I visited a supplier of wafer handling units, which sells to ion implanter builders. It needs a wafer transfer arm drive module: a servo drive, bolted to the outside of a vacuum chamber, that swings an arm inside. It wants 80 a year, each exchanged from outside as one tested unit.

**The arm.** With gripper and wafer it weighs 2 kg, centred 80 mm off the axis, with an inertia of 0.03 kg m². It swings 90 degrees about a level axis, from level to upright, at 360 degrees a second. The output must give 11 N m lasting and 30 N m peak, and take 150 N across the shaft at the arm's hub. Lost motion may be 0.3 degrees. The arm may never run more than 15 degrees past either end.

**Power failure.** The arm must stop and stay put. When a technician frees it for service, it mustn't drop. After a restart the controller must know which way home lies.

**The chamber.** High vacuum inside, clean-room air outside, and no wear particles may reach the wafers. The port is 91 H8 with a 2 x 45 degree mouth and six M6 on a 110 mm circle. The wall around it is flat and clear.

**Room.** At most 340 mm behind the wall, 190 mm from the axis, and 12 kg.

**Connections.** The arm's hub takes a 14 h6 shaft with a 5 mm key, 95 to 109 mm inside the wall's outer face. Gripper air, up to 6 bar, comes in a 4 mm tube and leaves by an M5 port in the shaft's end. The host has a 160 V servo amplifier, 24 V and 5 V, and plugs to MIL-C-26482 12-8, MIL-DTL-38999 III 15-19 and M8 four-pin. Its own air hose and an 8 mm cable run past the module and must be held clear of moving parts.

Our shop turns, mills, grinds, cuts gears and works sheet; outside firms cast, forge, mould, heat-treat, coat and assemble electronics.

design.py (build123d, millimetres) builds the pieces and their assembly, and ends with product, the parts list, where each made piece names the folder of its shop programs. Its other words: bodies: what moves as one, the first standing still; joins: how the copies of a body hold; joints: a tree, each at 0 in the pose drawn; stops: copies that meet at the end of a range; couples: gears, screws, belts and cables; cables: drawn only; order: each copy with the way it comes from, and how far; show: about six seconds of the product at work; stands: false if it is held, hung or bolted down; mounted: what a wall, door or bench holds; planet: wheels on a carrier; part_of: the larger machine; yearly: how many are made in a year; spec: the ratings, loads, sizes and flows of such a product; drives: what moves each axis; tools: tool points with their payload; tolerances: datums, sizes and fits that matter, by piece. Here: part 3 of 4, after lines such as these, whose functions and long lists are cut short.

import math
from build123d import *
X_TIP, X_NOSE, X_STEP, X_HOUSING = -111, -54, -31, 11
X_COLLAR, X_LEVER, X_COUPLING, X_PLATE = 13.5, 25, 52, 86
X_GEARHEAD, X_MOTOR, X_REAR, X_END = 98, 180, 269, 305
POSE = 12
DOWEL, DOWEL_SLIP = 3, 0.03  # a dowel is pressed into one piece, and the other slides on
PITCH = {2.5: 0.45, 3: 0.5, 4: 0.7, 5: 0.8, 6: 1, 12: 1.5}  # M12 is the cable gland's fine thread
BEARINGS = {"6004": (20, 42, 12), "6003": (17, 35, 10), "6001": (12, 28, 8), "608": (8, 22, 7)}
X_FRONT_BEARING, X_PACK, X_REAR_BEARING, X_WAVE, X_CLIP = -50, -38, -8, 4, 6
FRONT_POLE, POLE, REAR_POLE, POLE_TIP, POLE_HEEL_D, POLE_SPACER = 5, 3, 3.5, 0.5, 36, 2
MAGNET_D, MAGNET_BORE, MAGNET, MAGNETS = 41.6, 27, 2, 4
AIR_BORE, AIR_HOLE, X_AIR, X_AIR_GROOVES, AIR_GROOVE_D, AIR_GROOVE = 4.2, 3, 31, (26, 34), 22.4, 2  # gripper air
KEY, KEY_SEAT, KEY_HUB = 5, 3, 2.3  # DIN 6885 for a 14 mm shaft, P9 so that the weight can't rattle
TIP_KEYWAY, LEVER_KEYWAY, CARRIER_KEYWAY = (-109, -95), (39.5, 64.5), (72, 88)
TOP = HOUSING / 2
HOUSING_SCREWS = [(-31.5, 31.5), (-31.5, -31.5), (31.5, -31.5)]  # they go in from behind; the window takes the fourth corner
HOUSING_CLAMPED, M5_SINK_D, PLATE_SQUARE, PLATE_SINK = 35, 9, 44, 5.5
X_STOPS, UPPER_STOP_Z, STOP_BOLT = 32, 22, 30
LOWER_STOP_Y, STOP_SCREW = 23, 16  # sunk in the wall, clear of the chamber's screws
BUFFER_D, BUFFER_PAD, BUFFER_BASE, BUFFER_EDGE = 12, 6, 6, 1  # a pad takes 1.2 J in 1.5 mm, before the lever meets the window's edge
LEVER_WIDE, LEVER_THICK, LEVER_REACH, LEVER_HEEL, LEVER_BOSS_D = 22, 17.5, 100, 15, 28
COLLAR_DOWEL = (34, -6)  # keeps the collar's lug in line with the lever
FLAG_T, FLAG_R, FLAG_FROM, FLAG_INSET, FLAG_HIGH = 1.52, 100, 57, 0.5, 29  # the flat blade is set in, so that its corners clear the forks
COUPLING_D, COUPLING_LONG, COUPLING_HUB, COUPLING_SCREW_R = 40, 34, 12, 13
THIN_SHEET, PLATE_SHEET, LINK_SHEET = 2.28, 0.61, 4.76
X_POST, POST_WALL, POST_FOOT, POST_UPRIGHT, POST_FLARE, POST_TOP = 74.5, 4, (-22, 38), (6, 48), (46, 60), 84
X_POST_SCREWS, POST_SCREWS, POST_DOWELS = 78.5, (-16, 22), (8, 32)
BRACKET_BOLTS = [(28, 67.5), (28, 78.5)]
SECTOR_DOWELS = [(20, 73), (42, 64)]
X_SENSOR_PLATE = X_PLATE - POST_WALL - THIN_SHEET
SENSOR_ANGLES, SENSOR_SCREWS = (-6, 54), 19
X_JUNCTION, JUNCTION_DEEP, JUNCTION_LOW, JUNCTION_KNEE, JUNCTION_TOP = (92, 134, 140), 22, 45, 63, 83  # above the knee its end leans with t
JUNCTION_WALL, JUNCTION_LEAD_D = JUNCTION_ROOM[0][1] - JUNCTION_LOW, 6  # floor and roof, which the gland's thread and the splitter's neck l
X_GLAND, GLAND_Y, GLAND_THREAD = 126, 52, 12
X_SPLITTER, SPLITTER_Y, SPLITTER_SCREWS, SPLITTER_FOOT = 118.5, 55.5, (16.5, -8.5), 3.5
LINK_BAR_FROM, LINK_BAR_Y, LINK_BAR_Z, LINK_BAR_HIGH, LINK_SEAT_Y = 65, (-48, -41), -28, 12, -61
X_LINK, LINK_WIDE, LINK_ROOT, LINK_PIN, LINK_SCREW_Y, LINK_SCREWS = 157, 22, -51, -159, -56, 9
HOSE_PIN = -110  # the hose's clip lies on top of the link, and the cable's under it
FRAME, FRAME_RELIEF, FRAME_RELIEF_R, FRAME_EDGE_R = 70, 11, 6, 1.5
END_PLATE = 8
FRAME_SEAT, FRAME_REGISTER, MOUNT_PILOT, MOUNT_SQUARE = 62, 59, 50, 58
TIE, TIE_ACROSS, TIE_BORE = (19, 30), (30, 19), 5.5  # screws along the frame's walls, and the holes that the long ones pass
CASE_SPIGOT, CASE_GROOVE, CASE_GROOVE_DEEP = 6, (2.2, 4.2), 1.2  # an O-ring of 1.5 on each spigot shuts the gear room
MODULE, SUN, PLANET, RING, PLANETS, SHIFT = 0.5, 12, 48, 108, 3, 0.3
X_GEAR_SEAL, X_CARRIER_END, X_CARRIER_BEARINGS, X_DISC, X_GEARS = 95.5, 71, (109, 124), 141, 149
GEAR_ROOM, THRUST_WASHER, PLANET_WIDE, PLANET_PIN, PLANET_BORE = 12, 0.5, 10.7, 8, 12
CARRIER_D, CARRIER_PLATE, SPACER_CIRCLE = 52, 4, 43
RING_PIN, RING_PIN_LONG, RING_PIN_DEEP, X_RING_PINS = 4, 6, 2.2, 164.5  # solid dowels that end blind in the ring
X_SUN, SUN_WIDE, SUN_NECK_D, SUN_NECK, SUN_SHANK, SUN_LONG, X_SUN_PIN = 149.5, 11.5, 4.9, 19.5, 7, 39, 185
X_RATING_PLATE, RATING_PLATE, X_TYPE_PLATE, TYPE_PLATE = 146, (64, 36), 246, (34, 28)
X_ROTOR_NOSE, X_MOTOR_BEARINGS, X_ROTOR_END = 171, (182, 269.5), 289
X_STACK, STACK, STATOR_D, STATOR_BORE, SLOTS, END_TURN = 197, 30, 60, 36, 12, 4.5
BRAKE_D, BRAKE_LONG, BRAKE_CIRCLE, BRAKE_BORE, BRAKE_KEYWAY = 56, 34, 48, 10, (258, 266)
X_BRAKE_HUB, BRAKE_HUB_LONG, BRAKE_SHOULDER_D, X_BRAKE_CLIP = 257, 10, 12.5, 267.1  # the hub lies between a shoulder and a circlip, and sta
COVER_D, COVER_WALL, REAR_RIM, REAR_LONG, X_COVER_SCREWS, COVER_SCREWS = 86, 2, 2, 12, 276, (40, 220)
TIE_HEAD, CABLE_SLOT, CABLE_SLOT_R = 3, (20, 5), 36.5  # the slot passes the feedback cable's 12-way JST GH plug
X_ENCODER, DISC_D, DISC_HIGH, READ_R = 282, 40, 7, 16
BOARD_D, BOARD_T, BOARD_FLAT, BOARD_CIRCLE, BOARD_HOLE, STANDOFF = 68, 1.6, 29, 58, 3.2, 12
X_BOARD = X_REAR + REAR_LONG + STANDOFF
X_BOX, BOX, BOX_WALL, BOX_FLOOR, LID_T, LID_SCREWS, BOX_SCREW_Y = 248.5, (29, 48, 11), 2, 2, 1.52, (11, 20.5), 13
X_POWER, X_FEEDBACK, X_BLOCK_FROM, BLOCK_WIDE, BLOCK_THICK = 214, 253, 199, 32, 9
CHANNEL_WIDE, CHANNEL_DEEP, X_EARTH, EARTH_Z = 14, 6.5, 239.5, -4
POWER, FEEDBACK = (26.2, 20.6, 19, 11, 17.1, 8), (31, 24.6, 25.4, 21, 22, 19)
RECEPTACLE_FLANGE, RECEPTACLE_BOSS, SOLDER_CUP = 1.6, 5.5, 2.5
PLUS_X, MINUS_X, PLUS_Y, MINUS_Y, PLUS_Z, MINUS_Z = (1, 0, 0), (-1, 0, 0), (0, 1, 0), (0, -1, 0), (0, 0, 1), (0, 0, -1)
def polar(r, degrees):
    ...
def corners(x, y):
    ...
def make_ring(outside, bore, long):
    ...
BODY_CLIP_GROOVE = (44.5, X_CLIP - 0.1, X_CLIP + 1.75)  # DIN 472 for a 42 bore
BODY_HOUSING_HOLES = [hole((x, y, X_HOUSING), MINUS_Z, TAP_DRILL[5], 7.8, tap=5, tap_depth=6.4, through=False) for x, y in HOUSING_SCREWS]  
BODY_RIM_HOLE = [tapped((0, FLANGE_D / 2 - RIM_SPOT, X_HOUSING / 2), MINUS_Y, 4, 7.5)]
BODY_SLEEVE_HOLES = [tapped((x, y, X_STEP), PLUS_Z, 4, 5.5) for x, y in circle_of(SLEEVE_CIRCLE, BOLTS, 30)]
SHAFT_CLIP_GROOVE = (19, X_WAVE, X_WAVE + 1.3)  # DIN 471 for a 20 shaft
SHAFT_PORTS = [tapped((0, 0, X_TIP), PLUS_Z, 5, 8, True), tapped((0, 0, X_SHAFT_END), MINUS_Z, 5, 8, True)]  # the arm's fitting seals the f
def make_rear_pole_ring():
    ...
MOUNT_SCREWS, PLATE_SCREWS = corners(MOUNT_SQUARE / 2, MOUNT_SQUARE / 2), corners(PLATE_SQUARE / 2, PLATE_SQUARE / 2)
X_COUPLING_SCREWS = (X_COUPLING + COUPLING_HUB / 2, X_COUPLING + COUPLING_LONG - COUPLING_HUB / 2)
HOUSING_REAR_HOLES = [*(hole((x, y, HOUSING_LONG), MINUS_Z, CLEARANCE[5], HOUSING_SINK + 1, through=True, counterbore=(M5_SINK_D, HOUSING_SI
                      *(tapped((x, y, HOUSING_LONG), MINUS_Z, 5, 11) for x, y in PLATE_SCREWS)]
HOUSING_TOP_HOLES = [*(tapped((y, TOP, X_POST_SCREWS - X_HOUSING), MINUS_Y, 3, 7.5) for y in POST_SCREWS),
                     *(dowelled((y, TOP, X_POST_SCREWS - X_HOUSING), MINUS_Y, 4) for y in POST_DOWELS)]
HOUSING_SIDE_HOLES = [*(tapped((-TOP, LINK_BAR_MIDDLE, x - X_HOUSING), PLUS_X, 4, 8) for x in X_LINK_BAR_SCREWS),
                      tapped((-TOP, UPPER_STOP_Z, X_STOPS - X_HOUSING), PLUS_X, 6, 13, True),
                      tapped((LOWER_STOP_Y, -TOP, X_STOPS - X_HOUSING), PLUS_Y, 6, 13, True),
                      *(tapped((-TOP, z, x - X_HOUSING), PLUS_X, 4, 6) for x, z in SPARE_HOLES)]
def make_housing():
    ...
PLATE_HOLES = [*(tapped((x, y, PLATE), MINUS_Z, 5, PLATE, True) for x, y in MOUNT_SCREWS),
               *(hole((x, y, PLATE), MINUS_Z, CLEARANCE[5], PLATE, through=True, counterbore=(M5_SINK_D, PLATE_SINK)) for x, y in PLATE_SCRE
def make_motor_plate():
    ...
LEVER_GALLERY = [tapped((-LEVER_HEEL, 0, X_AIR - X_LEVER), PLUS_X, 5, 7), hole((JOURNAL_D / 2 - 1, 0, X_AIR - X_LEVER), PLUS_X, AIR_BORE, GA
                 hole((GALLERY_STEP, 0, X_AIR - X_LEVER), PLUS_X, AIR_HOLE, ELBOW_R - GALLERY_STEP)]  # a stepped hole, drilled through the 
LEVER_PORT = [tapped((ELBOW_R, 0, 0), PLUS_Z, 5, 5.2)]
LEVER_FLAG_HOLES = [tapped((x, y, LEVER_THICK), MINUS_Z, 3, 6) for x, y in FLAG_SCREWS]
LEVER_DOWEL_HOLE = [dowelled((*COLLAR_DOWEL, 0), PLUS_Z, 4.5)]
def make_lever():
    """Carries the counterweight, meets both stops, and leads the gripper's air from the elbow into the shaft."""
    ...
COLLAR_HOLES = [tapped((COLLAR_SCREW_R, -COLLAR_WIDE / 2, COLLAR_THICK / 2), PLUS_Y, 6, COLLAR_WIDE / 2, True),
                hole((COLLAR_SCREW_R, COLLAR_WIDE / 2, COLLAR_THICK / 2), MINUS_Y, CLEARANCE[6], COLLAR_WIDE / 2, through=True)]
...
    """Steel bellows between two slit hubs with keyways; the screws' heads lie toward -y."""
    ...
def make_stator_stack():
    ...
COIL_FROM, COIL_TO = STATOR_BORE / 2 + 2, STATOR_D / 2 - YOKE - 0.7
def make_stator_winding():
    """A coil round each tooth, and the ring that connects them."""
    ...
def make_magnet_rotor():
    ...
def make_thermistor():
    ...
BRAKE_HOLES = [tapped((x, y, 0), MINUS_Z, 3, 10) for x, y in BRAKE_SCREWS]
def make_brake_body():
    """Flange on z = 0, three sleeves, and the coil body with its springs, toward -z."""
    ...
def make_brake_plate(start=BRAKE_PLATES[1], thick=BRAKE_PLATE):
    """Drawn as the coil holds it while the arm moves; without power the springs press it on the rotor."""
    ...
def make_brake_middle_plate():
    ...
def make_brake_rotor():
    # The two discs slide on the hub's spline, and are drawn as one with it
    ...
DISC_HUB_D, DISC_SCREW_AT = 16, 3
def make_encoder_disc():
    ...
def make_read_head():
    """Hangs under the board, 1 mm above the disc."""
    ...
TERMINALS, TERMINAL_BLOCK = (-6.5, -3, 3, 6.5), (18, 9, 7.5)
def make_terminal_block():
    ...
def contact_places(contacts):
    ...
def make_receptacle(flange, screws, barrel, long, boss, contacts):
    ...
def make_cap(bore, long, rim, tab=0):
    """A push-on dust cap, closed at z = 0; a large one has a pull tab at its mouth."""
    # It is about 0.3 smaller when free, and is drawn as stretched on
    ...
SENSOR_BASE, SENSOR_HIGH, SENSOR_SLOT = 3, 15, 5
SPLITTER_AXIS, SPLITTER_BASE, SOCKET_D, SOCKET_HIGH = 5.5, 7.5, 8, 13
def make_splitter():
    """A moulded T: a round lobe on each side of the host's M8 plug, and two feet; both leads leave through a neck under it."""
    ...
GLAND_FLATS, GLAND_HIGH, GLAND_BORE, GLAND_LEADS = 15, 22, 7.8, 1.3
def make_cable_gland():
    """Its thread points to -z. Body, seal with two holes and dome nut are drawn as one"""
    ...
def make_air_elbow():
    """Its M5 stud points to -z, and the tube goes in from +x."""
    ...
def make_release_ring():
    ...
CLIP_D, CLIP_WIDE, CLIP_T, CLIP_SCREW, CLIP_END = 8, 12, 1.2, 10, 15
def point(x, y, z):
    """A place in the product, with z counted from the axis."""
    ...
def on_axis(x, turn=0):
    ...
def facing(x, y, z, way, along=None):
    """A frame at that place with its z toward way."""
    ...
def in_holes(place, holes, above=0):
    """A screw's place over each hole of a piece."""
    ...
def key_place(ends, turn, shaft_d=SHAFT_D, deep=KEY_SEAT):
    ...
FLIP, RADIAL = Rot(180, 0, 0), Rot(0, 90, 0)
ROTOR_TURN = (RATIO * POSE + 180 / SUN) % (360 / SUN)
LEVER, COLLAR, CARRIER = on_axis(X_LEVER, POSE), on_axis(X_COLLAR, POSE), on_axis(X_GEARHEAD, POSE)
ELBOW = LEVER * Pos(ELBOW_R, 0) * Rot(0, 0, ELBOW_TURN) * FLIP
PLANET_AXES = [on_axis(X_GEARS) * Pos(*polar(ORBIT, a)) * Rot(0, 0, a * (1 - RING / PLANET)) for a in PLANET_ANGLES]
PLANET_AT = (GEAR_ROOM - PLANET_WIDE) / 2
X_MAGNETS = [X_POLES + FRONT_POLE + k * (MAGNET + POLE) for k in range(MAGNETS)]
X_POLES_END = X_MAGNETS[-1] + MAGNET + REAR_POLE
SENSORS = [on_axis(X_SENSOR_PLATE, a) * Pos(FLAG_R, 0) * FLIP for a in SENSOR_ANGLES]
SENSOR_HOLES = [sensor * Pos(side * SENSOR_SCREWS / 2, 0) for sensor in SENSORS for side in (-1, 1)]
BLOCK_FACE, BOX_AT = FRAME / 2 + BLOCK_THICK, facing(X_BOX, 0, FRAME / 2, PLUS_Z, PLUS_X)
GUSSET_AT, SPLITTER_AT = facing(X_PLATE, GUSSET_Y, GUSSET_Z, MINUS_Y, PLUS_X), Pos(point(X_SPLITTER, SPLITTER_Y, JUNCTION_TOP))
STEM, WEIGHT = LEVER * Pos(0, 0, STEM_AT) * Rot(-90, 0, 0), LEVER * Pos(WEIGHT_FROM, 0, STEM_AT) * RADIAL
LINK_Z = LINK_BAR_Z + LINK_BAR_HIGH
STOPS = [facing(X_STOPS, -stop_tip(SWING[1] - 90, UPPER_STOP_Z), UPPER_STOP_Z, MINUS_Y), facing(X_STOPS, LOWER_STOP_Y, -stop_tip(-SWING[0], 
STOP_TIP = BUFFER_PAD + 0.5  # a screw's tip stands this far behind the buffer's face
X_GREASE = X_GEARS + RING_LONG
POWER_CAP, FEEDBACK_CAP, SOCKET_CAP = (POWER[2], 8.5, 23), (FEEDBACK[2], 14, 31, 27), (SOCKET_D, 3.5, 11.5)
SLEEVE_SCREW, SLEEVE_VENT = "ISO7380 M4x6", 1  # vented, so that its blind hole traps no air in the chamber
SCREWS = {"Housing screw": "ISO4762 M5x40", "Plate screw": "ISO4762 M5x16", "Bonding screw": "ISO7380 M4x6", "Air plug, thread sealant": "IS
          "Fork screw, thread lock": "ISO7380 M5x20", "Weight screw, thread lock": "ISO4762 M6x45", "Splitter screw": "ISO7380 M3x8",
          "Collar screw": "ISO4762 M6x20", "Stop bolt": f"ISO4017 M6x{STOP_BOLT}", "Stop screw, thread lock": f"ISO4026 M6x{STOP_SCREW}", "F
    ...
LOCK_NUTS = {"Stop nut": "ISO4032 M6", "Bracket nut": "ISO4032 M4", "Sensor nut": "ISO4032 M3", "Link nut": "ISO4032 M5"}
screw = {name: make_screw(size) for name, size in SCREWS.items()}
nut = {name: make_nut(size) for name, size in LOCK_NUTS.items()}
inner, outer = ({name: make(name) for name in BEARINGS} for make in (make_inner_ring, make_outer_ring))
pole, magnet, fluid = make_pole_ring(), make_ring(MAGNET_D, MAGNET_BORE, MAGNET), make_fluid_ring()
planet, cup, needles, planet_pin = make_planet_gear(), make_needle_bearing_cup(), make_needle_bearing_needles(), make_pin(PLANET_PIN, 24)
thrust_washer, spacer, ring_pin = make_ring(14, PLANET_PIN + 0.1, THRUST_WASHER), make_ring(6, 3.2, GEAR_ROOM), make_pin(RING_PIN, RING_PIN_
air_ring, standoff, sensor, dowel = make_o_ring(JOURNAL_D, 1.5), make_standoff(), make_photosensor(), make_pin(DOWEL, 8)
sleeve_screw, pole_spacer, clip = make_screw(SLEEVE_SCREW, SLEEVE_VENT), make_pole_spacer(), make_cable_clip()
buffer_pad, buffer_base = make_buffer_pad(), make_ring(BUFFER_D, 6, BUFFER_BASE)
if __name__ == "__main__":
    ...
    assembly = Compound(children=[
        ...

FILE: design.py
        on_axis(X_POLES_END) * FLIP * make_rear_pole_ring(),  # Rear pole ring-1
        *[on_axis(x + tip) * fluid for x in X_MAGNETS for tip in (-POLE_TIP / 2, MAGNET + POLE_TIP / 2)],  # Fluid ring
        on_axis(X_WAVE) * make_wave_washer(41.6, 35, 0.5, X_CLIP - X_WAVE),  # Output wave washer-1
        on_axis(X_CLIP) * make_circlip(BODY_CLIP_GROOVE[0], 1.75, 4.1, 5.9, 7.1, 2.5, -1),  # Feedthrough circlip-1
        on_axis(X_WAVE) * make_circlip(SHAFT_CLIP_GROOVE[0], 1.2, 2.6, 4, 3.6, 2, 1),  # Shaft circlip-1
        *[on_axis(x + AIR_GROOVE / 2) * air_ring for x in X_AIR_GROOVES],  # Air O-ring
        *[place * screw["Air plug, thread sealant"] for place in in_holes(on_axis(0), SHAFT_PORTS[1:]) + in_holes(LEVER, LEVER_GALLERY[:1], 0.5)],  # Air plug, thread sealant
        key_place(LEVER_KEYWAY, POSE) * make_key(KEY, 25),  # Lever key-1
        on_axis(X_HOUSING) * make_housing(),  # Housing-1
        *[on_axis(X_HOUSING + HOUSING_CLAMPED) * Pos(x, y) * screw["Housing screw"] for x, y in HOUSING_SCREWS],  # Housing screw
        on_axis(X_PLATE) * make_motor_plate(),  # Motor plate-1
        *[on_axis(X_GEARHEAD - PLATE_SINK) * Pos(x, y) * screw["Plate screw"] for x, y in PLATE_SCREWS],  # Plate screw
        COLLAR * make_stop_collar(),  # Stop collar-1
        in_holes(COLLAR, COLLAR_HOLES[1:])[0] * screw["Collar screw"],  # Collar screw-1
        LEVER * make_lever(),  # Lever-1
        LEVER * Pos(*COLLAR_DOWEL, LEVER_DOWEL_HOLE[0]["depth"]) * FLIP * make_pin(DOWEL, 10),  # Collar dowel-1
        STEM * make_stem(),  # Stem-1
        *[place * screw["Fork screw, thread lock"] for place in in_holes(STEM, FORK_TOP_HOLES)],  # Fork screw, thread lock
        WEIGHT * make_counterweight(),  # Counterweight-1
        WEIGHT * Pos(0, 0, WEIGHT_SEAT) * screw["Weight screw, thread lock"],  # Weight screw, thread lock-1
        ELBOW * make_air_elbow(),  # Air elbow-1
        ELBOW * make_release_ring(),  # Air elbow release ring-1
        LEVER * Pos(0, 0, LEVER_THICK) * make_sensor_flag(),  # Sensor flag-1
        *[place * screw["Flag screw, thread lock"] for place in in_holes(LEVER, LEVER_FLAG_HOLES, FLAG_T)],  # Flag screw, thread lock
        *[place * buffer_pad for place in STOPS],  # Buffer pad
        *[place * Pos(0, 0, BUFFER_PAD) * buffer_base for place in STOPS],  # Buffer base, thread lock
        STOPS[0] * Pos(0, 0, STOP_TIP + STOP_BOLT) * screw["Stop bolt"],  # Stop bolt-1
        STOPS[1] * Pos(0, 0, STOP_TIP + STOP_SCREW) * screw["Stop screw, thread lock"],  # Stop screw, thread lock-1
        in_holes(on_axis(X_HOUSING), HOUSING_SIDE_HOLES)[2] * nut["Stop nut"],  # Stop nut-1
        on_axis(X_COUPLING, POSE) * make_coupling(),  # Bellows coupling-1
        *[on_axis(x, POSE) * Pos(-COUPLING_SCREW_R, -COUPLING_SCREW_SEAT) * Rot(90, 0, 0) * screw["Coupling screw"] for x in X_COUPLING_SCREWS],  # Coupling screw
        on_axis(X_GEARHEAD) * make_gear_flange(),  # Gear flange-1
        *[on_axis(X_CASE) * Pos(x, y) * screw["Gearhead screw"] for x, y in MOUNT_SCREWS],  # Gearhead screw
        on_axis(X_CASE + sum(CASE_GROOVE) / 2) * make_o_ring(56, 1.5),  # Gear flange O-ring-1
        on_axis(X_CASE) * make_gear_case(),  # Gear case-1
        *[place * screw["Case screw"] for place in in_holes(on_axis(X_CASE), CASE_FRONT_HOLES, END_PLATE - FLANGE_HEAD)],  # Case screw
        *[on_axis(X_GEARHEAD + FLANGE_HEAD) * Pos(x, y) * FLIP * screw["Motor screw"] for x, y in corners(*TIE_ACROSS)],  # Motor screw
        on_axis(X_GEAR_SEAL) * make_lip_seal(CARRIER_LAND, CARRIER_BORE),  # Carrier seal-1
        on_axis(X_GEARHEAD + CARRIER_BACK) * make_circlip(GEAR_CLIP_GROOVE[0], 1.5, 3.4, 5.4, 6.8, 2.5, -1),  # Gearhead circlip-1
        *[on_axis(x) * outer["6003"] for x in X_CARRIER_BEARINGS],  # Carrier bearing outer ring
        *[on_axis(x) * inner["6003"] for x in X_CARRIER_BEARINGS],  # Carrier bearing inner ring
        on_axis(X_CARRIER_BEARINGS[1] - SPACER_LONG) * make_bearing_spacer(),  # Bearing spacer-1
        on_axis(X_CARRIER_BEARINGS[1] - SPACER_LONG) * make_inner_spacer(),  # Inner spacer-1
        CARRIER * make_planet_carrier(),  # Planet carrier-1
        on_axis(X_CARRIER_BEARINGS[0]) * FLIP * make_ring_nut(),  # Carrier nut-1
        key_place(CARRIER_KEYWAY, POSE) * make_key(KEY, 16),  # Carrier key-1
        *[axis * Pos(0, 0, X_DISC - X_GEARS) * planet_pin for axis in PLANET_AXES],  # Planet pin
        *[axis * Pos(0, 0, z) * thrust_washer for z in (0, GEAR_ROOM - THRUST_WASHER) for axis in PLANET_AXES],  # Thrust washer
        *[axis * Pos(0, 0, PLANET_AT) * planet for axis in PLANET_AXES],  # Planet gear
        *[axis * Pos(0, 0, (GEAR_ROOM - NEEDLE_BEARING_L) / 2) * cup for axis in PLANET_AXES],  # Needle bearing cup
        *[axis * Pos(0, 0, (GEAR_ROOM - NEEDLE_BEARING_L) / 2) * needles for axis in PLANET_AXES],  # Needle bearing needles
        *[on_axis(X_GEARS, POSE) * Pos(x, y) * spacer for x, y in SPACER_PLACES],  # Carrier spacer
        on_axis(X_GEARS + GEAR_ROOM, POSE) * make_carrier_plate(),  # Carrier plate-1
        *[place * screw["Carrier screw, thread lock"] for place in in_holes(CARRIER, CARRIER_HOLES[PLANETS:], GEAR_ROOM + CARRIER_PLATE)],  # Carrier screw, thread lock
        on_axis(X_GEARS) * make_ring_gear(),  # Ring gear-1
        *[place * Pos(0, 0, -RING_PIN_LONG) * ring_pin for place in in_holes(on_axis(X_CASE), CASE_PIN_HOLES)],  # Ring dowel
        on_axis(X_GREASE) * make_ring(FRAME_SEAT, 32, X_MOTOR - CASE_SPIGOT - X_GREASE),  # Gear grease-1
        facing(X_RATING_PLATE, 0, FRAME / 2, PLUS_Z, PLUS_X) * make_rating_plate(),  # Rating plate-1
        on_axis(X_SUN, ROTOR_TURN) * make_sun_gear(),  # Sun gear-1
        on_axis(X_SUN_PIN, ROTOR_TURN) * Pos(0, 5) * Rot(90, 0, 0) * make_spring_pin(SUN_PIN, 10),  # Sun pin-1
        on_axis(X_MOTOR) * make_front_bracket(),  # Motor front bracket-1
        on_axis(X_MOTOR - sum(CASE_GROOVE) / 2) * make_o_ring(59, 1.5),  # Motor O-ring-1
        on_axis(X_MOTOR) * FLIP * make_lip_seal(BEARINGS["6001"][0], MOTOR_SEAL_D),  # Motor seal-1
        on_axis(X_MOTOR_BEARINGS[0]) * outer["6001"],  # Motor front bearing outer ring-1
        on_axis(X_MOTOR_BEARINGS[0]) * inner["6001"],  # Motor front bearing inner ring-1
        on_axis(X_MOTOR, ROTOR_TURN) * make_rotor_shaft(),  # Rotor shaft-1
        on_axis(X_STACK, ROTOR_TURN) * make_magnet_rotor(),  # Motor rotor-1
        on_axis(X_FRAME) * make_motor_frame(),  # Motor frame-1
        on_axis(X_STACK) * make_stator_stack(),  # Motor stator-1
        on_axis(X_STACK) * make_stator_winding(),  # Motor winding-1

        on_axis(X_STACK + STACK + END_TURN + 1, -20) * Pos(COIL_TO - 2.3, 0) * make_thermistor(),  # Thermistor-1
        key_place(BRAKE_KEYWAY, ROTOR_TURN, BRAKE_BORE, BRAKE_KEY[1]) * make_key(BRAKE_KEY[0], BRAKE_KEYWAY[1] - BRAKE_KEYWAY[0]),  # Brake key-1
        on_axis(X_REAR) * make_brake_body(),  # Brake body-1
        on_axis(X_REAR) * make_brake_plate(),  # Brake plate-1
        on_axis(X_REAR) * make_brake_middle_plate(),  # Brake middle plate-1
        on_axis(X_REAR, ROTOR_TURN) * make_brake_rotor(),  # Brake rotor-1
        on_axis(X_BRAKE_CLIP, ROTOR_TURN) * make_circlip(ROTOR_CLIP_GROOVE[0], 1, 1.8, 3.3, 2.4, 1.5, 1),  # Brake circlip-1
        *[on_axis(X_REAR + REAR_LONG) * Pos(x, y) * screw["Brake screw, thread lock"] for x, y in BRAKE_SCREWS],  # Brake screw, thread lock
        on_axis(X_REAR) * make_rear_bracket(),  # Motor rear bracket-1
        on_axis(X_MOTOR_BEARINGS[1]) * outer["608"],  # Motor rear bearing outer ring-1
        on_axis(X_MOTOR_BEARINGS[1]) * inner["608"],  # Motor rear bearing inner ring-1
        on_axis(X_REAR + REAR_SEAT - REAR_WAVE) * make_wave_washer(21.6, 17.8, 0.3, REAR_WAVE),  # Motor wave washer-1
        *[on_axis(X_REAR + TIE_HEAD) * Pos(x, y) * screw["Through screw"] for x, y in corners(*TIE)],  # Through screw
        on_axis(X_ENCODER, ROTOR_TURN) * make_encoder_disc(),  # Encoder disc-1
        on_axis(X_ENCODER + DISC_SCREW_AT, ROTOR_TURN) * Pos(0, DISC_HUB_D / 2) * Rot(-90, 0, 0) * screw["Disc set screw, thread lock"],  # Disc set screw, thread lock-1
        *[on_axis(X_BOARD - STANDOFF) * Pos(x, y) * standoff for x, y in BOARD_SCREWS],  # Standoff
        on_axis(X_BOARD) * make_feedback_board(),  # Feedback board-1
        on_axis(X_BOARD) * Pos(-READ_R, 0) * make_read_head(),  # Encoder read head-1
        *[on_axis(X_BOARD + BOARD_T) * Pos(x, y) * screw["Board screw"] for x, y in BOARD_SCREWS],  # Board screw
        on_axis(X_COVER) * make_encoder_cover(),  # Encoder cover-1
        *[place * screw["Cover screw"] for place in in_holes(on_axis(X_COVER), COVER_HOLES)],  # Cover screw
        BOX_AT * make_terminal_box(),  # Terminal box-1
        BOX_AT * Pos(0, -BOX_SCREW_Y, BOX_FLOOR) * screw["Box screw"],  # Box screw-1
        BOX_AT * Pos(0, BOX_SCREW_Y, BOX_FLOOR) * make_terminal_block(),  # Brake terminal block-1
        BOX_AT * Pos(0, BOX_SCREW_Y, BOX_FLOOR + TERMINAL_BLOCK[2] - 2.5) * screw["Terminal screw"],  # Terminal screw-1
        BOX_AT * Pos(0, 0, BOX[2]) * make_terminal_lid(),  # Terminal lid-1
        *[place * screw["Lid screw"] for place in in_holes(BOX_AT, BOX_LID_HOLES, LID_T)],  # Lid screw
        facing(X_TYPE_PLATE, -FRAME / 2, 4, MINUS_Y, PLUS_X) * make_type_plate(),  # Type plate-1
        facing(X_EARTH, FRAME / 2, EARTH_Z, PLUS_Y, MINUS_X) * make_solder_tag(),  # Earth tag-1
        facing(X_EARTH, FRAME / 2 + TAG_T, EARTH_Z, PLUS_Y) * screw["Earth screw"],  # Earth screw-1
        facing(X_BLOCK_FROM, FRAME / 2, 0, MINUS_Y, PLUS_X) * make_connector_block(),  # Connector block-1
        facing(X_POWER, BLOCK_FACE, 0, PLUS_Y, PLUS_X) * make_receptacle(*POWER),  # Power receptacle-1
        facing(X_FEEDBACK, BLOCK_FACE, 0, PLUS_Y, PLUS_X) * make_receptacle(*FEEDBACK),  # Feedback receptacle-1
        *[facing(x, BLOCK_FACE + RECEPTACLE_FLANGE, z, PLUS_Y) * screw["Receptacle screw"] for x, z in RECEPTACLE_SCREWS],  # Receptacle screw
        facing(X_POWER, BLOCK_FACE + RECEPTACLE_FLANGE + POWER[3], 0, PLUS_Y, PLUS_X) * make_cap(*POWER_CAP),  # Power cap-1
        facing(X_FEEDBACK, BLOCK_FACE + RECEPTACLE_FLANGE + FEEDBACK[3], 0, PLUS_Y, PLUS_X) * make_cap(*FEEDBACK_CAP),  # Feedback cap-1
        facing(X_PLATE, 0, TOP, MINUS_X, MINUS_Y) * make_post(),  # Post-1
        *[facing(X_POST_SCREWS, y, TOP + POST_WALL, MINUS_Z) * dowel for y in POST_DOWELS],  # Post dowel
        *[facing(X_PLATE, y, z, MINUS_X) * dowel for y, z in SECTOR_DOWELS],  # Sensor plate dowel
        *[place * screw["Post screw"] for place in in_holes(on_axis(X_HOUSING), HOUSING_TOP_HOLES[:2], POST_WALL)],  # Post screw
        on_axis(X_SENSOR_PLATE) * make_sensor_plate(),  # Sensor plate-1
        *[place * sensor for place in SENSORS],  # Photosensor
        *[place * Pos(0, 0, SENSOR_BASE) * screw["Sensor screw"] for place in SENSOR_HOLES],  # Sensor screw
        *[place * Pos(0, 0, -THIN_SHEET) * FLIP * nut["Sensor nut"] for place in SENSOR_HOLES],  # Sensor nut
        GUSSET_AT * make_gusset_bracket(),  # Gusset bracket-1
        *[facing(X_SENSOR_PLATE, y, z, MINUS_X) * screw["Bracket bolt"] for y, z in BRACKET_BOLTS],  # Bracket bolt
        *[facing(X_PLATE + THIN_SHEET, y, z, PLUS_X) * nut["Bracket nut"] for y, z in BRACKET_BOLTS],  # Bracket nut
        GUSSET_AT * make_junction_box(),  # Sensor junction box-1
        *[place * screw["Junction screw"] for place in in_holes(GUSSET_AT, JUNCTION_HOLES, THIN_SHEET)],  # Junction screw
        facing(X_GLAND, GLAND_Y, JUNCTION_LOW, MINUS_Z, PLUS_Y) * make_cable_gland(),  # Cable gland-1
        SPLITTER_AT * make_splitter(),  # Sensor splitter-1
        *[place * screw["Splitter screw"] for place in in_holes(GUSSET_AT, SPLITTER_HOLES, SPLITTER_FOOT)],  # Splitter screw
        SPLITTER_AT * Pos(0, 0, SOCKET_HIGH) * make_cap(*SOCKET_CAP),  # Socket cap-1
        Pos(point(X_LINK, 0, LINK_BAR_Z)) * make_link_bar(),  # Link bar-1
        *[place * screw["Link bar screw"] for place in in_holes(Pos(point(X_LINK, 0, LINK_BAR_Z)), LINK_BAR_SIDE_HOLES)],  # Link bar screw
        Pos(point(X_LINK, 0, LINK_Z)) * make_link(),  # Link-1
        *[Pos(point(X_LINK + x, y, LINK_Z + LINK_SHEET)) * screw["Link screw"] for x, y in LINK_SCREW_PLACES],  # Link screw
        *[Pos(point(X_LINK, y, LINK_Z + LINK_SHEET + above)) * screw["Link pin"] for y, above in ((LINK_PIN, 0), (HOSE_PIN, 2 * CLIP_T))],  # Link pin
        *[place * clip for place in (facing(X_LINK + CLIP_SCREW, LINK_PIN, LINK_Z, MINUS_Z, MINUS_X),
                                     facing(X_LINK, HOSE_PIN - CLIP_SCREW, LINK_Z + LINK_SHEET, PLUS_Z, PLUS_Y))],  # Cable clip
        *[facing(X_LINK, y, LINK_Z - below, MINUS_Z, PLUS_Y) * nut["Link nut"] for y, below in ((LINK_PIN, 2 * CLIP_T), (HOSE_PIN, 0))],  # Link nut
    ])


# ================================================================ product
def copies(name, *numbers):
    """copies("Pin", 3) is Pin-1 to Pin-3; with two numbers, from the first to the second."""
    first, last = numbers if len(numbers) == 2 else (1, numbers[0])
    return [f"{name}-{k}" for k in range(first, last + 1)]


def thread(start, end, d, pitch=None, male=False):
    return {"male": male, "d": d, "pitch": pitch or PITCH[d], "from": list(start), "to": list(end)}


def threads(holes):
    return [thread(h["at"], Vector(h["at"]) + Vector(h["along"]) * h["tap_depth"], h["tap"]) for h in holes if "tap" in h]


def made(name, material, finish, planned=()):
    return {name: {"folder": name.lower().replace(" ", "_"), "material": material, "finish": finish, **({"threads": planned} if planned else {})}}


def bought(what, material, finish, grams, **more):
    return {"bought": what, "material": material, "finish": finish, "grams": grams, **more}


def put(names, way, travel):
    return {"put": [names] if isinstance(names, str) else names, "from": list(way), "travel": travel}


def first(*names):
    return {"put": list(names)}


def bearing(name, k=1):
    return [f"{name} outer ring-{k}", f"{name} inner ring-{k}"]


def radial(degrees):
    return (0, *polar(1, degrees))


def cable(d, finish, *stations):
    """Stations of (x, y, z, direction) on the fixed link."""
    return {"d": d, "finish": finish, "through": [["frame", point(*s[:3]), list(s[3])] for s in dict.fromkeys(stations)]}


ALUMINIUM, STRONG_ALUMINIUM, SHEET_ALUMINIUM = "aluminium 6061-T6", "aluminium 7075-T6", "aluminium 5052-H32"
STAINLESS, FREE_STAINLESS, MAGNETIC_STAINLESS = "stainless steel 304", "stainless steel 303", "stainless steel 420"
ALLOY_STEEL, GEAR_STEEL = "alloy steel 42CrMo4", "case-hardening steel 16MnCr5"  # 42CrMo4 is bought quenched and tempered, 30 HRC
CLEAR, BLACK, MAROON = "aluminium", "#17181b paint", "#33262b paint"
MOTOR = "frameless servo motor 60 x 30, 12 slots, 8 poles, 160 V, 1.2 N m, peak 3.3 N m"
BRAKE = "spring-applied twin-disc brake 2 N m, 24 V, bore 10, 56 x 34, flange"
VACUUM_BEARING = "deep groove ball bearing 6004, 20 x 42 x 12, stainless, shielded, with PFPE vacuum grease"
BUFFER = "stop buffer 12 x 12, polyurethane 95 Shore A on a steel base with M6 thread, 1100 N/mm"
ENCODER = "optical encoder kit, 2000 lines with index and three commutation tracks, 5 V"
NEEDLES, AIR_ELBOW = "drawn cup needle bearing HK0810, 8 x 12 x 10", "push-in elbow M5, 4 mm tube, 10 bar, brass with a blue release ring"
OUT, ACROSS = radial(POSE), radial(POSE + 90)

PIECES = {
    **made("Feedthrough body", STAINLESS, "stainless steel", threads(BODY_HOUSING_HOLES + BODY_SLEEVE_HOLES + BODY_RIM_HOLE)),
    **made("Guide sleeve", ALUMINIUM, "black anodised aluminium"),
    **made("Output shaft", MAGNETIC_STAINLESS, "stainless steel", threads(SHAFT_PORTS)),
    **made("Front pole ring", MAGNETIC_STAINLESS, "stainless steel"),
    **made("Pole ring", MAGNETIC_STAINLESS, "stainless steel"),
    **made("Rear pole ring", MAGNETIC_STAINLESS, "stainless steel"),
    **made("Pole spacer", FREE_STAINLESS, "stainless steel"),
    **made("Housing", ALUMINIUM, CLEAR, threads(HOUSING_REAR_HOLES + HOUSING_TOP_HOLES + HOUSING_SIDE_HOLES)),
    **made("Motor plate", ALUMINIUM, CLEAR, threads(PLATE_HOLES)),
    **made("Stop collar", STRONG_ALUMINIUM, CLEAR, threads(COLLAR_HOLES)),
    **made("Lever", STRONG_ALUMINIUM, CLEAR, threads(LEVER_GALLERY + LEVER_PORT + LEVER_FLAG_HOLES)),
    **made("Stem", FREE_STAINLESS, "stainless steel", threads(FORK_LOW_HOLES + STEM_HOLE)),
    **made("Counterweight", FREE_STAINLESS, "stainless steel"),
    **made("Sensor flag", STAINLESS, "stainless steel"),
    **made("Post", ALUMINIUM, CLEAR),
    **made("Sensor plate", ALUMINIUM, CLEAR),
    **made("Gusset bracket", STAINLESS, "stainless steel"),
    **made("Sensor junction box", ALUMINIUM, CLEAR, threads(JUNCTION_HOLES + SPLITTER_HOLES + GLAND_HOLE)),
    **made("Link bar", ALUMINIUM, CLEAR, threads(LINK_BAR_TOP_HOLES)),
    **made("Link", STAINLESS, "stainless steel"),
    **made("Gear flange", ALUMINIUM, BLACK),
    **made("Gear case", ALUMINIUM, BLACK, threads(CASE_FRONT_HOLES)),
    **made("Planet carrier", ALLOY_STEEL, "steel", [*threads(CARRIER_HOLES), thread((0, 0, CARRIER_THREAD[0]), (0, 0, CARRIER_THREAD[1]), CARRIER_SEAT, 1, True)]),
    **made("Carrier plate", ALLOY_STEEL, "steel"),
    **made("Bearing spacer", ALLOY_STEEL, "steel"),
    **made("Inner spacer", ALLOY_STEEL, "steel"),
    **made("Planet gear", GEAR_STEEL, "steel"),
    **made("Sun gear", GEAR_STEEL, "steel"),
    **made("Ring gear", ALLOY_STEEL, "blackened steel"),
    **made("Rating plate", SHEET_ALUMINIUM, "#2a2c31 paint"),
    **made("Type plate", SHEET_ALUMINIUM, "#77787a paint"),
    **made("Motor front bracket", ALUMINIUM, BLACK, threads(FRONT_HOLES)),
    **made("Motor frame", ALUMINIUM, BLACK, threads(FRAME_FAR_HOLES + FRAME_TOP_HOLES)),
    **made("Rotor shaft", ALLOY_STEEL, "steel"),
    **made("Motor rear bracket", ALUMINIUM, MAROON, threads(REAR_HOLES + REAR_COVER_HOLES)),
    **made("Encoder cover", ALUMINIUM, MAROON),
    **made("Feedback board", "FR4", "green"),
    **made("Terminal box", ALUMINIUM, BLACK, threads(BOX_LID_HOLES)),
    **made("Terminal lid", SHEET_ALUMINIUM, "#66708c paint"),
    **made("Connector block", ALUMINIUM, BLACK),
    **{name: {"bought": size, "finish": "blackened steel" if name in ("Receptacle screw", "Splitter screw") else "stainless steel"} for name, size in {**SCREWS, **LOCK_NUTS}.items()},
    **{f"{name} bearing {ring} ring": {"bought": f"BEARING {size}"} for ring in ("outer", "inner")
       for name, size in (("Carrier", "6003"), ("Motor front", "6001"), ("Motor rear", "608"))},
    "Output bearing outer ring": bought(VACUUM_BEARING, "stainless bearing steel 440C", "stainless steel", 48),
    "Output bearing inner ring": bought(VACUUM_BEARING, "stainless bearing steel 440C", "stainless steel", 21),
    "Sleeve screw": bought(f"vented button head screw {SLEEVE_SCREW}, A2, cleaned for vacuum", "stainless steel 304", "stainless steel", 1,
                           threads=[thread((0, 0, 0), (0, 0, -6), 4, male=True)]),
    "Chamber O-ring": {"bought": "ORING 88x2.5", "material": "rubber FKM"},
    "Pole pack O-ring": {"bought": "ORING 39x1.5", "material": "rubber FKM"},
    "Air O-ring": {"bought": "ORING 20x1.5", "material": "rubber FKM"},
    "Gear flange O-ring": {"bought": "ORING 56x1.5", "material": "rubber FKM"},
    "Motor O-ring": {"bought": "ORING 59x1.5", "material": "rubber FKM"},
    "Collar dowel": {"bought": f"ISO2338 {DOWEL}x10"},
    "Post dowel": {"bought": f"ISO2338 {DOWEL}x8"},
    "Sensor plate dowel": {"bought": f"ISO2338 {DOWEL}x8"},
    "Ring dowel": {"bought": f"ISO2338 {RING_PIN}x{RING_PIN_LONG}"},
    "Sun pin": bought("slotted spring pin ISO 8752 2.5 x 10, heavy duty, 4.38 kN", "spring steel", "blackened steel", 0.2),
    "Buffer pad": bought(BUFFER, "polyurethane rubber", "black rubber", 0.8),
    "Buffer base, thread lock": bought(BUFFER, "steel", "zinc steel", 4, threads=[thread((0, 0, BUFFER_BASE), (0, 0, 0), 6)]),
    # The grease is worked into teeth, needles and seal lips, and is drawn as one ring
    "Gear grease": bought("synthetic gear grease, NLGI 00, 12 ml", "lithium soap in PAO oil", "#b8893a plastic", 10.7),
    "Ring magnet": bought("ring magnet 41.6 x 27 x 2, magnetised along, north face marked, samarium-cobalt", "samarium-cobalt", "dark grey", 13),
    "Fluid ring": bought("magnetic fluid, vacuum grade, 0.01 ml", "iron oxide in vacuum oil", "#2b1c10 plastic", 0.013),
    "Output wave washer": bought("wave spring washer for bearing 6004, 41.6 x 35 x 0.5, 75 N", "spring steel", "bright steel", 1.6, flexible=True),
    "Motor wave washer": bought("wave spring washer for bearing 608, 21.6 x 17.8 x 0.3, 30 N", "spring steel", "bright steel", 0.3, flexible=True),
    "Feedthrough circlip": bought("bore circlip DIN 472 42 x 1.75, groove 44.5 x 1.85", "spring steel", "blackened steel", 5.4, flexible=True),
    "Gearhead circlip": bought("bore circlip DIN 472 35 x 1.5, groove 37 x 1.6", "spring steel", "blackened steel", 3.3, flexible=True),
    "Shaft circlip": bought("shaft circlip DIN 471 20 x 1.2, groove 19 x 1.3", "spring steel", "blackened steel", 1.3, flexible=True),
    "Brake circlip": bought("shaft circlip DIN 471 10 x 1, groove 9.6 x 1.1", "spring steel", "blackened steel", 0.4, flexible=True),
    "Lever key": bought("parallel key DIN6885 A 5 x 5 x 25, steel C45", "steel C45", "bright steel", 4.7),
    "Carrier key": bought("parallel key DIN6885 A 5 x 5 x 16, steel C45", "steel C45", "bright steel", 2.9),
    "Brake key": bought("parallel key DIN6885 A 3 x 3 x 8, steel C45", "steel C45", "bright steel", 0.5),
    "Air elbow": bought(AIR_ELBOW, "brass", "nickel", 9, threads=[thread((0, 0, 0), (0, 0, -4), 5, male=True)]),
    "Air elbow release ring": bought(AIR_ELBOW, "pom", "#2d2fb0 plastic", 0.2),
    "Bellows coupling": bought("bellows coupling 40 x 34, clamp hubs with keyways, bores 14, 18 N m, peak 36 N m", "aluminium hubs, stainless bellows", "aluminium", 85,
                               threads=[thread((-COUPLING_SCREW_R, 0.5, x - X_COUPLING), (-COUPLING_SCREW_R, 13, x - X_COUPLING), 4) for x in X_COUPLING_SCREWS]),
    "Carrier seal": bought("rotary shaft seal 15 x 35 x 7, type A, nbr", "rubber", "black rubber", 9),
    "Motor seal": bought("rotary shaft seal 12 x 22 x 7, type A, nbr", "rubber", "black rubber", 4.1),
    "Carrier nut": bought("slotted ring nut M17x1, 4 slots, 23 x 4, with locking patch", "steel", "steel", 5, threads=[thread((0, 0, 0), (0, 0, 4), CARRIER_SEAT, 1)]),
    "Planet pin": bought("hardened and ground pin 8 h6 x 24, steel", "hardened steel, 60 HRC", "ground steel", 9.5),
    "Thrust washer": bought("shim ring 8 x 14 x 0.5, steel, DIN 988", "spring steel", "bright steel", 0.4),
    "Needle bearing cup": bought(NEEDLES, "case-hardened sheet steel", "bright steel", 1.7),
    "Needle bearing needles": bought(NEEDLES, "bearing steel 100Cr6", "bright steel", 1.4),
    "Carrier spacer": bought("round spacer M3 x 12, bore 3.2, outside 6, steel", "steel", "steel", 1.9),
    "Motor stator": bought(MOTOR, "laminated silicon steel", "steel", 270),
    "Motor winding": bought(MOTOR, "copper", "copper", 150),
    "Motor rotor": bought(MOTOR, "steel core with neodymium magnets", "nickel", 180),
    "Thermistor": bought("PTC winding thermistor, 155 C", "epoxy", "#2050a0 plastic", 0.2),
    "Brake body": bought(BRAKE, "mild steel S235", "zinc steel", 300, threads=threads(BRAKE_HOLES)),
    "Brake plate": bought(BRAKE, "mild steel S235", "dark grey", 50),
    "Brake middle plate": bought(BRAKE, "mild steel S235", "dark grey", 25),
    "Brake rotor": bought(BRAKE, "steel hub, aluminium discs with linings", "black", 28),
    "Encoder disc": bought(ENCODER, "aluminium hub, etched nickel disc", "nickel", 7,
                           threads=[thread((0, DISC_HUB_D / 2, DISC_SCREW_AT), (0, BEARINGS["608"][0] / 2, DISC_SCREW_AT), 3)]),
    "Encoder read head": bought(ENCODER, "epoxy", "black plastic", 1),
    "Standoff": bought("male-female hexagon standoff M3 x 12 + 6, 5.5 across flats, brass", "brass", "brass", 2.7,
                       threads=[thread((0, 0, 0), (0, 0, -STANDOFF_THREAD), 3, male=True), thread((0, 0, STANDOFF), (0, 0, STANDOFF - STANDOFF_THREAD), 3)]),
    "Brake terminal block": bought("push-in terminal block, 2 poles with 2 entries each, with 39 V varistor", "PA6", "light grey plastic", 3),
    "Earth tag": bought("locking solder tag M3, straight, with internal teeth", "phosphor bronze", "tin", 0.1),
    "Power receptacle": bought("bayonet connector MIL-C-26482, box-mount, shell 12, 8 contacts, 600 V, 7.5 A", "aluminium", "dark grey", 14),
    "Feedback receptacle": bought("circular connector MIL-DTL-38999 III, box-mount, shell 15, 19 contacts, 5 A", "aluminium", "dark grey", 26),
    "Power cap": bought("push-on dust cap 19", "LDPE", "#c8202e plastic", 1),
    "Feedback cap": bought("push-on dust cap 25.4 with pull tab", "LDPE", "#c8202e plastic", 2.5),
    "Socket cap": bought("push-on dust cap 8", "LDPE", "#9a94e0 plastic", 0.3),
    "Photosensor": bought("slotted photosensor, 5 mm slot, 24 V, normally closed, with cable", "PBT", "black plastic", 4),
    "Sensor splitter": bought("T-splitter connector, M8 4-pin plug to two 3-core leads, 24 V, 3 A", "PBT", "black plastic", 9),
    "Cable gland": bought("cable gland M12 x 1.5, nylon, with a seal for two cables of 2 mm", "PA6", "black plastic", 3.9, threads=[thread((0, 0, 0), (0, 0, -JUNCTION_WALL), GLAND_THREAD, male=True)]),
    "Cable clip": bought("P-clip 8 mm, band 12 wide, M5, stainless", "stainless steel", "stainless steel", 5),
}

BODIES = {
    "frame": ["Feedthrough body-1"],
    "output": ["Output shaft-1", *copies("Output bearing inner ring", 2), "Shaft circlip-1", *copies("Air O-ring", 2), *copies("Air plug, thread sealant", 2), "Lever key-1",
               "Stop collar-1", "Collar screw-1", "Collar dowel-1", "Lever-1", "Stem-1", *copies("Fork screw, thread lock", 2), "Counterweight-1", "Weight screw, thread lock-1", "Air elbow-1",
               "Air elbow release ring-1", "Sensor flag-1", *copies("Flag screw, thread lock", 2), "Bellows coupling-1", *copies("Coupling screw", 2), "Planet carrier-1",
               *copies("Carrier bearing inner ring", 2), "Inner spacer-1", "Carrier nut-1", "Carrier key-1", *copies("Planet pin", 3), *copies("Thrust washer", 6),
               *copies("Carrier spacer", 3), "Carrier plate-1", *copies("Carrier screw, thread lock", 3),
               *copies("Needle bearing needles", 3)],  # the needles roll between pin and cup
    "rotor": ["Rotor shaft-1", "Sun gear-1", "Sun pin-1", "Motor rotor-1", "Motor front bearing inner ring-1", "Motor rear bearing inner ring-1", "Brake key-1",
              "Brake rotor-1", "Brake circlip-1", "Encoder disc-1", "Disc set screw, thread lock-1"],
    **{f"planet {k}": [f"Planet gear-{k}", f"Needle bearing cup-{k}"] for k in (1, 2, 3)},
}

POLE_PACK = ["Front pole ring-1", "Ring magnet-1", "Pole ring-1", "Ring magnet-2", "Pole ring-2", "Ring magnet-3", "Pole ring-3", "Ring magnet-4", "Rear pole ring-1"]
# Bearing rings and lip seals are drawn at their nominal size, without the interference of their seats
JOINS = [
    *([a, b, "glue"] for a, b in zip(POLE_PACK, POLE_PACK[1:])),
    *([ring, "Output shaft-1", "press"] for ring in copies("Output bearing inner ring", 2)),
    ["Stop collar-1", "Lever-1", "clamp"], ["Collar dowel-1", "Lever-1", "press"],
    ["Bellows coupling-1", "Output shaft-1", "clamp"], ["Bellows coupling-1", "Planet carrier-1", "clamp"],
    *([name, "Planet carrier-1", "press"] for name in copies("Carrier bearing inner ring", 2) + copies("Planet pin", 3)),
    *([f"Needle bearing cup-{k}", f"Planet gear-{k}", "press"] for k in (1, 2, 3)),
    ["Carrier seal-1", "Gear flange-1", "press"], ["Motor seal-1", "Motor front bracket-1", "press"],
    *([name, "Gear case-1", "press"] for name in ["Ring gear-1", *copies("Ring dowel", 2)]),  # retaining compound fills the ring's holes round the dowels
    *([name, "Housing-1", "press"] for name in copies("Post dowel", 2)), *([name, "Post-1", "press"] for name in copies("Sensor plate dowel", 2)),
    *([name, "Rotor shaft-1", "press"] for name in ("Sun pin-1", "Motor front bearing inner ring-1", "Motor rear bearing inner ring-1")),
    ["Sun gear-1", "Rotor shaft-1", "glue"],
    ["Motor rotor-1", "Rotor shaft-1", "glue"], ["Motor stator-1", "Motor frame-1", "glue"], ["Thermistor-1", "Motor winding-1", "glue"],
    ["Encoder read head-1", "Feedback board-1", "solder"], ["Rating plate-1", "Gear case-1", "glue"], ["Type plate-1", "Motor frame-1", "glue"],
    ["Power cap-1", "Power receptacle-1", "press"], ["Feedback cap-1", "Feedback receptacle-1", "press"], ["Socket cap-1", "Sensor splitter-1", "press"],
]

ORDER = [
    # The pack is bonded dry on a mandrel through its bores, with every second magnet turned round, and leak tested
    {"group": "pole pack", "steps": [first(POLE_PACK[0]), *(put(name, PLUS_X, 10) for name in POLE_PACK[1:]), put("Pole pack O-ring-1", MINUS_X, 10)]},
    {"group": "spindle", "steps": [first("Output shaft-1"), put(bearing("Output bearing", 2), PLUS_X, 80), put("Shaft circlip-1", PLUS_X, 70)]},
    {"group": "feedthrough", "steps": [
        first("Feedthrough body-1"), put(bearing("Output bearing"), PLUS_X, 65), put("Pole spacer-1", PLUS_X, 55), put("@pole pack", PLUS_X, 55), put("Pole spacer-2", PLUS_X, 25),
        *(put(name, PLUS_X, 50) for name in copies("Fluid ring", 2 * MAGNETS)),  # a syringe doses each tip through the bore, the deepest first
        put("@spindle", PLUS_X, 130),  # a sleeve on its tip guides it in the front bearing, clear of the pole tips
        put("Output wave washer-1", PLUS_X, 70), put("Feedthrough circlip-1", PLUS_X, 70), put("Air plug, thread sealant-1", PLUS_X, 10), put("Lever key-1", ACROSS, 10),
        put("Chamber O-ring-1", MINUS_X, 115), put("Guide sleeve-1", MINUS_X, 90), put(copies("Sleeve screw", 6), MINUS_X, 30), put("Bonding screw-1", PLUS_Z, 10)]},
    {"group": "lever", "steps": [
        first("Lever-1"), put("Air plug, thread sealant-2", radial(POSE + 180), 10), put("Air O-ring-2", MINUS_X, 30), put("Air O-ring-1", MINUS_X, 20),
        put("Collar dowel-1", MINUS_X, 10), put("Stop collar-1", MINUS_X, 15)]},
    {"group": "front bracket", "steps": [first("Motor front bracket-1"), put("Motor seal-1", PLUS_X, 25), put("Motor O-ring-1", MINUS_X, 10)]},
    {"group": "rear bracket", "steps": [first("Motor rear bracket-1"), put("Motor wave washer-1", MINUS_X, 15)]},
    {"group": "rotor", "steps": [
        first("Rotor shaft-1"), put("Sun gear-1", MINUS_X, 25), put("Sun pin-1", radial(ROTOR_TURN + 90), 15), put(bearing("Motor front bearing"), MINUS_X, 45),
        put("Motor rotor-1", PLUS_X, 100), put("Brake key-1", radial(ROTOR_TURN + 90), 20),
        put(["Brake body-1", "Brake plate-1", "Brake middle plate-1", "Brake rotor-1"], PLUS_X, 60), put("Brake circlip-1", PLUS_X, 25), put(bearing("Motor rear bearing"), PLUS_X, 25),
        put("@rear bracket", PLUS_X, 30), put(copies("Brake screw, thread lock", 3), PLUS_X, 25)]},
    {"group": "board", "steps": [first("Feedback board-1"), put("Encoder read head-1", MINUS_X, 10)]},
    {"group": "motor", "steps": [  # run, phased and insulation tested on its own
        first("Motor frame-1"), put(["Motor stator-1", "Motor winding-1"], PLUS_X, 85), put("Thermistor-1", PLUS_X, 45), put("Type plate-1", MINUS_Y, 10),
        put("@front bracket", MINUS_X, 15), put("@rotor", PLUS_X, 125),  # a guide bar on its nose runs through the front bracket, and keeps it off the stator
        put(copies("Through screw", 4), PLUS_X, 105), put("Encoder disc-1", PLUS_X, 15), put("Disc set screw, thread lock-1", radial(ROTOR_TURN + 90), 45),
        put(copies("Standoff", 3), PLUS_X, 15), put("@board", PLUS_X, 10), put(copies("Board screw", 3), PLUS_X, 10),
        put("Terminal box-1", PLUS_Z, 15), put(["Box screw-1", "Brake terminal block-1"], PLUS_Z, 25), put("Terminal screw-1", PLUS_Z, 25),
        put("Earth tag-1", PLUS_Y, 15), put("Earth screw-1", PLUS_Y, 15), put("Connector block-1", PLUS_Y, 15),
        put(["Power receptacle-1", "Feedback receptacle-1"], PLUS_Y, 15), put(copies("Receptacle screw", 8), PLUS_Y, 40),
        put("Terminal lid-1", PLUS_Z, 10), put(copies("Lid screw", 4), PLUS_Z, 10),
        put("Encoder cover-1", PLUS_X, 35), *(put(f"Cover screw-{k + 1}", radial(a), 10) for k, a in enumerate(COVER_SCREWS))]},

    {"group": "gearmotor", "steps": [
        first("Gear flange-1"), put("Gear flange O-ring-1", PLUS_X, 35), put(bearing("Carrier bearing"), PLUS_X, 40), put(["Bearing spacer-1", "Inner spacer-1"], PLUS_X, 30),
        put(bearing("Carrier bearing", 2), PLUS_X, 25), put("Gearhead circlip-1", PLUS_X, 15),
        {"group": "carrier", "steps": [first("Planet carrier-1"), put(copies("Planet pin", 3), PLUS_X, 15)]}, put("@carrier", PLUS_X, 75),
        put("Carrier nut-1", MINUS_X, 45), put("Carrier seal-1", MINUS_X, 35), put("Carrier key-1", ACROSS, 40),
        {"group": "case", "steps": [  # the ring slides into the warmed case, and is turned until its two holes lie under the case's
            first("Gear case-1"), put("Ring gear-1", PLUS_X, 40), put("Ring dowel-1", PLUS_Y, 12), put("Ring dowel-2", PLUS_Z, 12), put("Rating plate-1", PLUS_Z, 10)]},
        put("@case", PLUS_X, 65), put(copies("Case screw", 4), MINUS_X, 20), put(copies("Thrust washer", 3), PLUS_X, 40),
        *(step for k in (1, 2, 3) for step in (
            {"group": f"planet {k}", "steps": [first(f"Planet gear-{k}"), put([f"Needle bearing cup-{k}", f"Needle bearing needles-{k}"], PLUS_X, 15)]},
            put(f"@planet {k}", PLUS_X, 40))),
        put(copies("Thrust washer", 4, 6), PLUS_X, 25), put(copies("Carrier spacer", 3), PLUS_X, 40), put("Carrier plate-1", PLUS_X, 25),
        put(copies("Carrier screw, thread lock", 3), PLUS_X, 40), put("Gear grease-1", PLUS_X, 15),
        put("@motor", PLUS_X, 35), put(copies("Motor screw", 4), MINUS_X, 120)]},
    {"group": "sensors", "steps": [first("Sensor plate-1"), put(copies("Photosensor", 2), MINUS_X, 10), put(copies("Sensor screw", 4), MINUS_X, 20), put(copies("Sensor nut", 4), PLUS_X, 10)]},
    {"group": "post", "steps": [first("Post-1"), put(copies("Sensor plate dowel", 2), MINUS_X, 15)]},
    first("Housing-1"), put(copies("Post dowel", 2), PLUS_Z, 10), put("Stop screw, thread lock-1", MINUS_Z, 20),
    *(put([f"Buffer base, thread lock-{k}", f"Buffer pad-{k}"], way, 70) for k, way in ((1, PLUS_Y), (2, PLUS_Z))),
    put("@lever", MINUS_X, 45), put("@feedthrough", MINUS_X, 70), put(copies("Housing screw", 3), PLUS_X, 85), put("Collar screw-1", ACROSS, 45),
    put("Stop nut-1", MINUS_Y, 10), put("Stop bolt-1", MINUS_Y, 35),
    put("Bellows coupling-1", PLUS_X, 40), put("Motor plate-1", PLUS_X, 10), put(copies("Plate screw", 4), PLUS_X, 25), put("@gearmotor", PLUS_X, 30),
    *({"put": [f"Gearhead screw-{k + 1}"], "path": [[18, 0, 0], [0, y, z]]} for k, (y, z) in enumerate(MOUNT_SCREWS)),  # laid into the corner reliefs
    put(copies("Coupling screw", 2), radial(POSE - 90), 50),
    put(["Air elbow-1", "Air elbow release ring-1"], MINUS_X, 10), put("Stem-1", OUT, 40), put(copies("Fork screw, thread lock", 2), ACROSS, 25),
    put("Sensor flag-1", PLUS_X, 10), put(copies("Flag screw, thread lock", 2), PLUS_X, 10),
    put("@post", PLUS_Z, 10), put(copies("Post screw", 2), PLUS_Z, 15),
    {"group": "junction", "steps": [  # the leads are drawn through the gland and spliced before the bracket shuts the box
        first("Sensor junction box-1"), put("Cable gland-1", MINUS_Z, 10), put("Sensor splitter-1", PLUS_Z, 10), put(copies("Splitter screw", 2), PLUS_Z, 15),
        put("Gusset bracket-1", MINUS_Y, 70), put(copies("Junction screw", 2), MINUS_Y, 12)]},
    {"put": ["@sensors"], "path": [[-4.5, 0, 0], [0, *polar(60, 45)]]}, put("@junction", PLUS_Z, 60), put(copies("Bracket bolt", 2), MINUS_X, 20), put(copies("Bracket nut", 2), PLUS_X, 10),
    put("Counterweight-1", OUT, 10), put("Weight screw, thread lock-1", OUT, 55),
    put("Link bar-1", MINUS_Y, 10), put(copies("Link bar screw", 2), MINUS_Y, 20), put("Link-1", PLUS_Z, 10), put(copies("Link screw", 2), PLUS_Z, 10),
    put("Cable clip-2", PLUS_Z, 10), put(copies("Link pin", 2), PLUS_Z, 15), put("Cable clip-1", MINUS_Z, 15), put(copies("Link nut", 2), MINUS_Z, 15),
    put(["Power cap-1", "Feedback cap-1"], PLUS_Y, 20), put("Socket cap-1", PLUS_Z, 10),
]


def round_the_brake(x, degrees):
    return x, *polar(LEAD_GAP_R, degrees), radial(degrees - 90)


def into_cup(x, z, way):
    """A lead comes along the floor of its window, and turns up into a solder cup."""
    return (x - way[0] * LEAD_BEND, LEAD_LOW, z, way), (x, LEAD_LOW + LEAD_BEND, z, PLUS_Y), (x, CUP_Y + 0.3, z, PLUS_Y)


def out_of_sensor(place):
    return (X_SENSOR_PLATE, *place, PLUS_X), (X_SENSOR_PLATE + THIN_SHEET, *place, PLUS_X)


def up_to_splitter(side):
    """A sensor's cable rises through its hole in the gland, and through the junction box."""
    y = side * GLAND_LEADS
    return ((X_GLAND, GLAND_Y + y, GLAND_MOUTH - 1, PLUS_Z), (X_GLAND, GLAND_Y + y, JUNCTION_LOW + JUNCTION_WALL, PLUS_Z),
            (X_SPLITTER, SPLITTER_Y + y, JUNCTION_TOP - JUNCTION_WALL + 0.3, PLUS_Z))


LEAD_GAP_R, TERMINAL_Y, TERMINAL_Z = (BRAKE_D + FRAME_SEAT) / 4, BOX_SCREW_Y - 3, FRAME / 2 + BOX_FLOOR + 3
LEAD_LOW, LEAD_HIGH, LEAD_BEND, CUP_Y = 31, 40, 4.5, BLOCK_FACE - RECEPTACLE_BOSS - SOLDER_CUP
X_WINDING_RING, X_THERMISTOR_LEADS, CABLE_Y = X_STACK + STACK + END_TURN + 0.5, 234.3, CABLE_SLOT_R + 0.5
POWER_CUPS, FEEDBACK_CUPS = ([(x + dx, z) for dx, z in contact_places(size[5])] for x, size in ((X_POWER, POWER), (X_FEEDBACK, FEEDBACK)))
X_BEHIND_PLATE, X_BOARD_PLUG, GLAND_MOUTH = X_PLATE + 3, X_BOARD + BOARD_T + 2.2, JUNCTION_LOW - GLAND_HIGH
HOME_SENSOR, PASS_SENSOR = (polar(FLAG_R, a) for a in SENSOR_ANGLES)
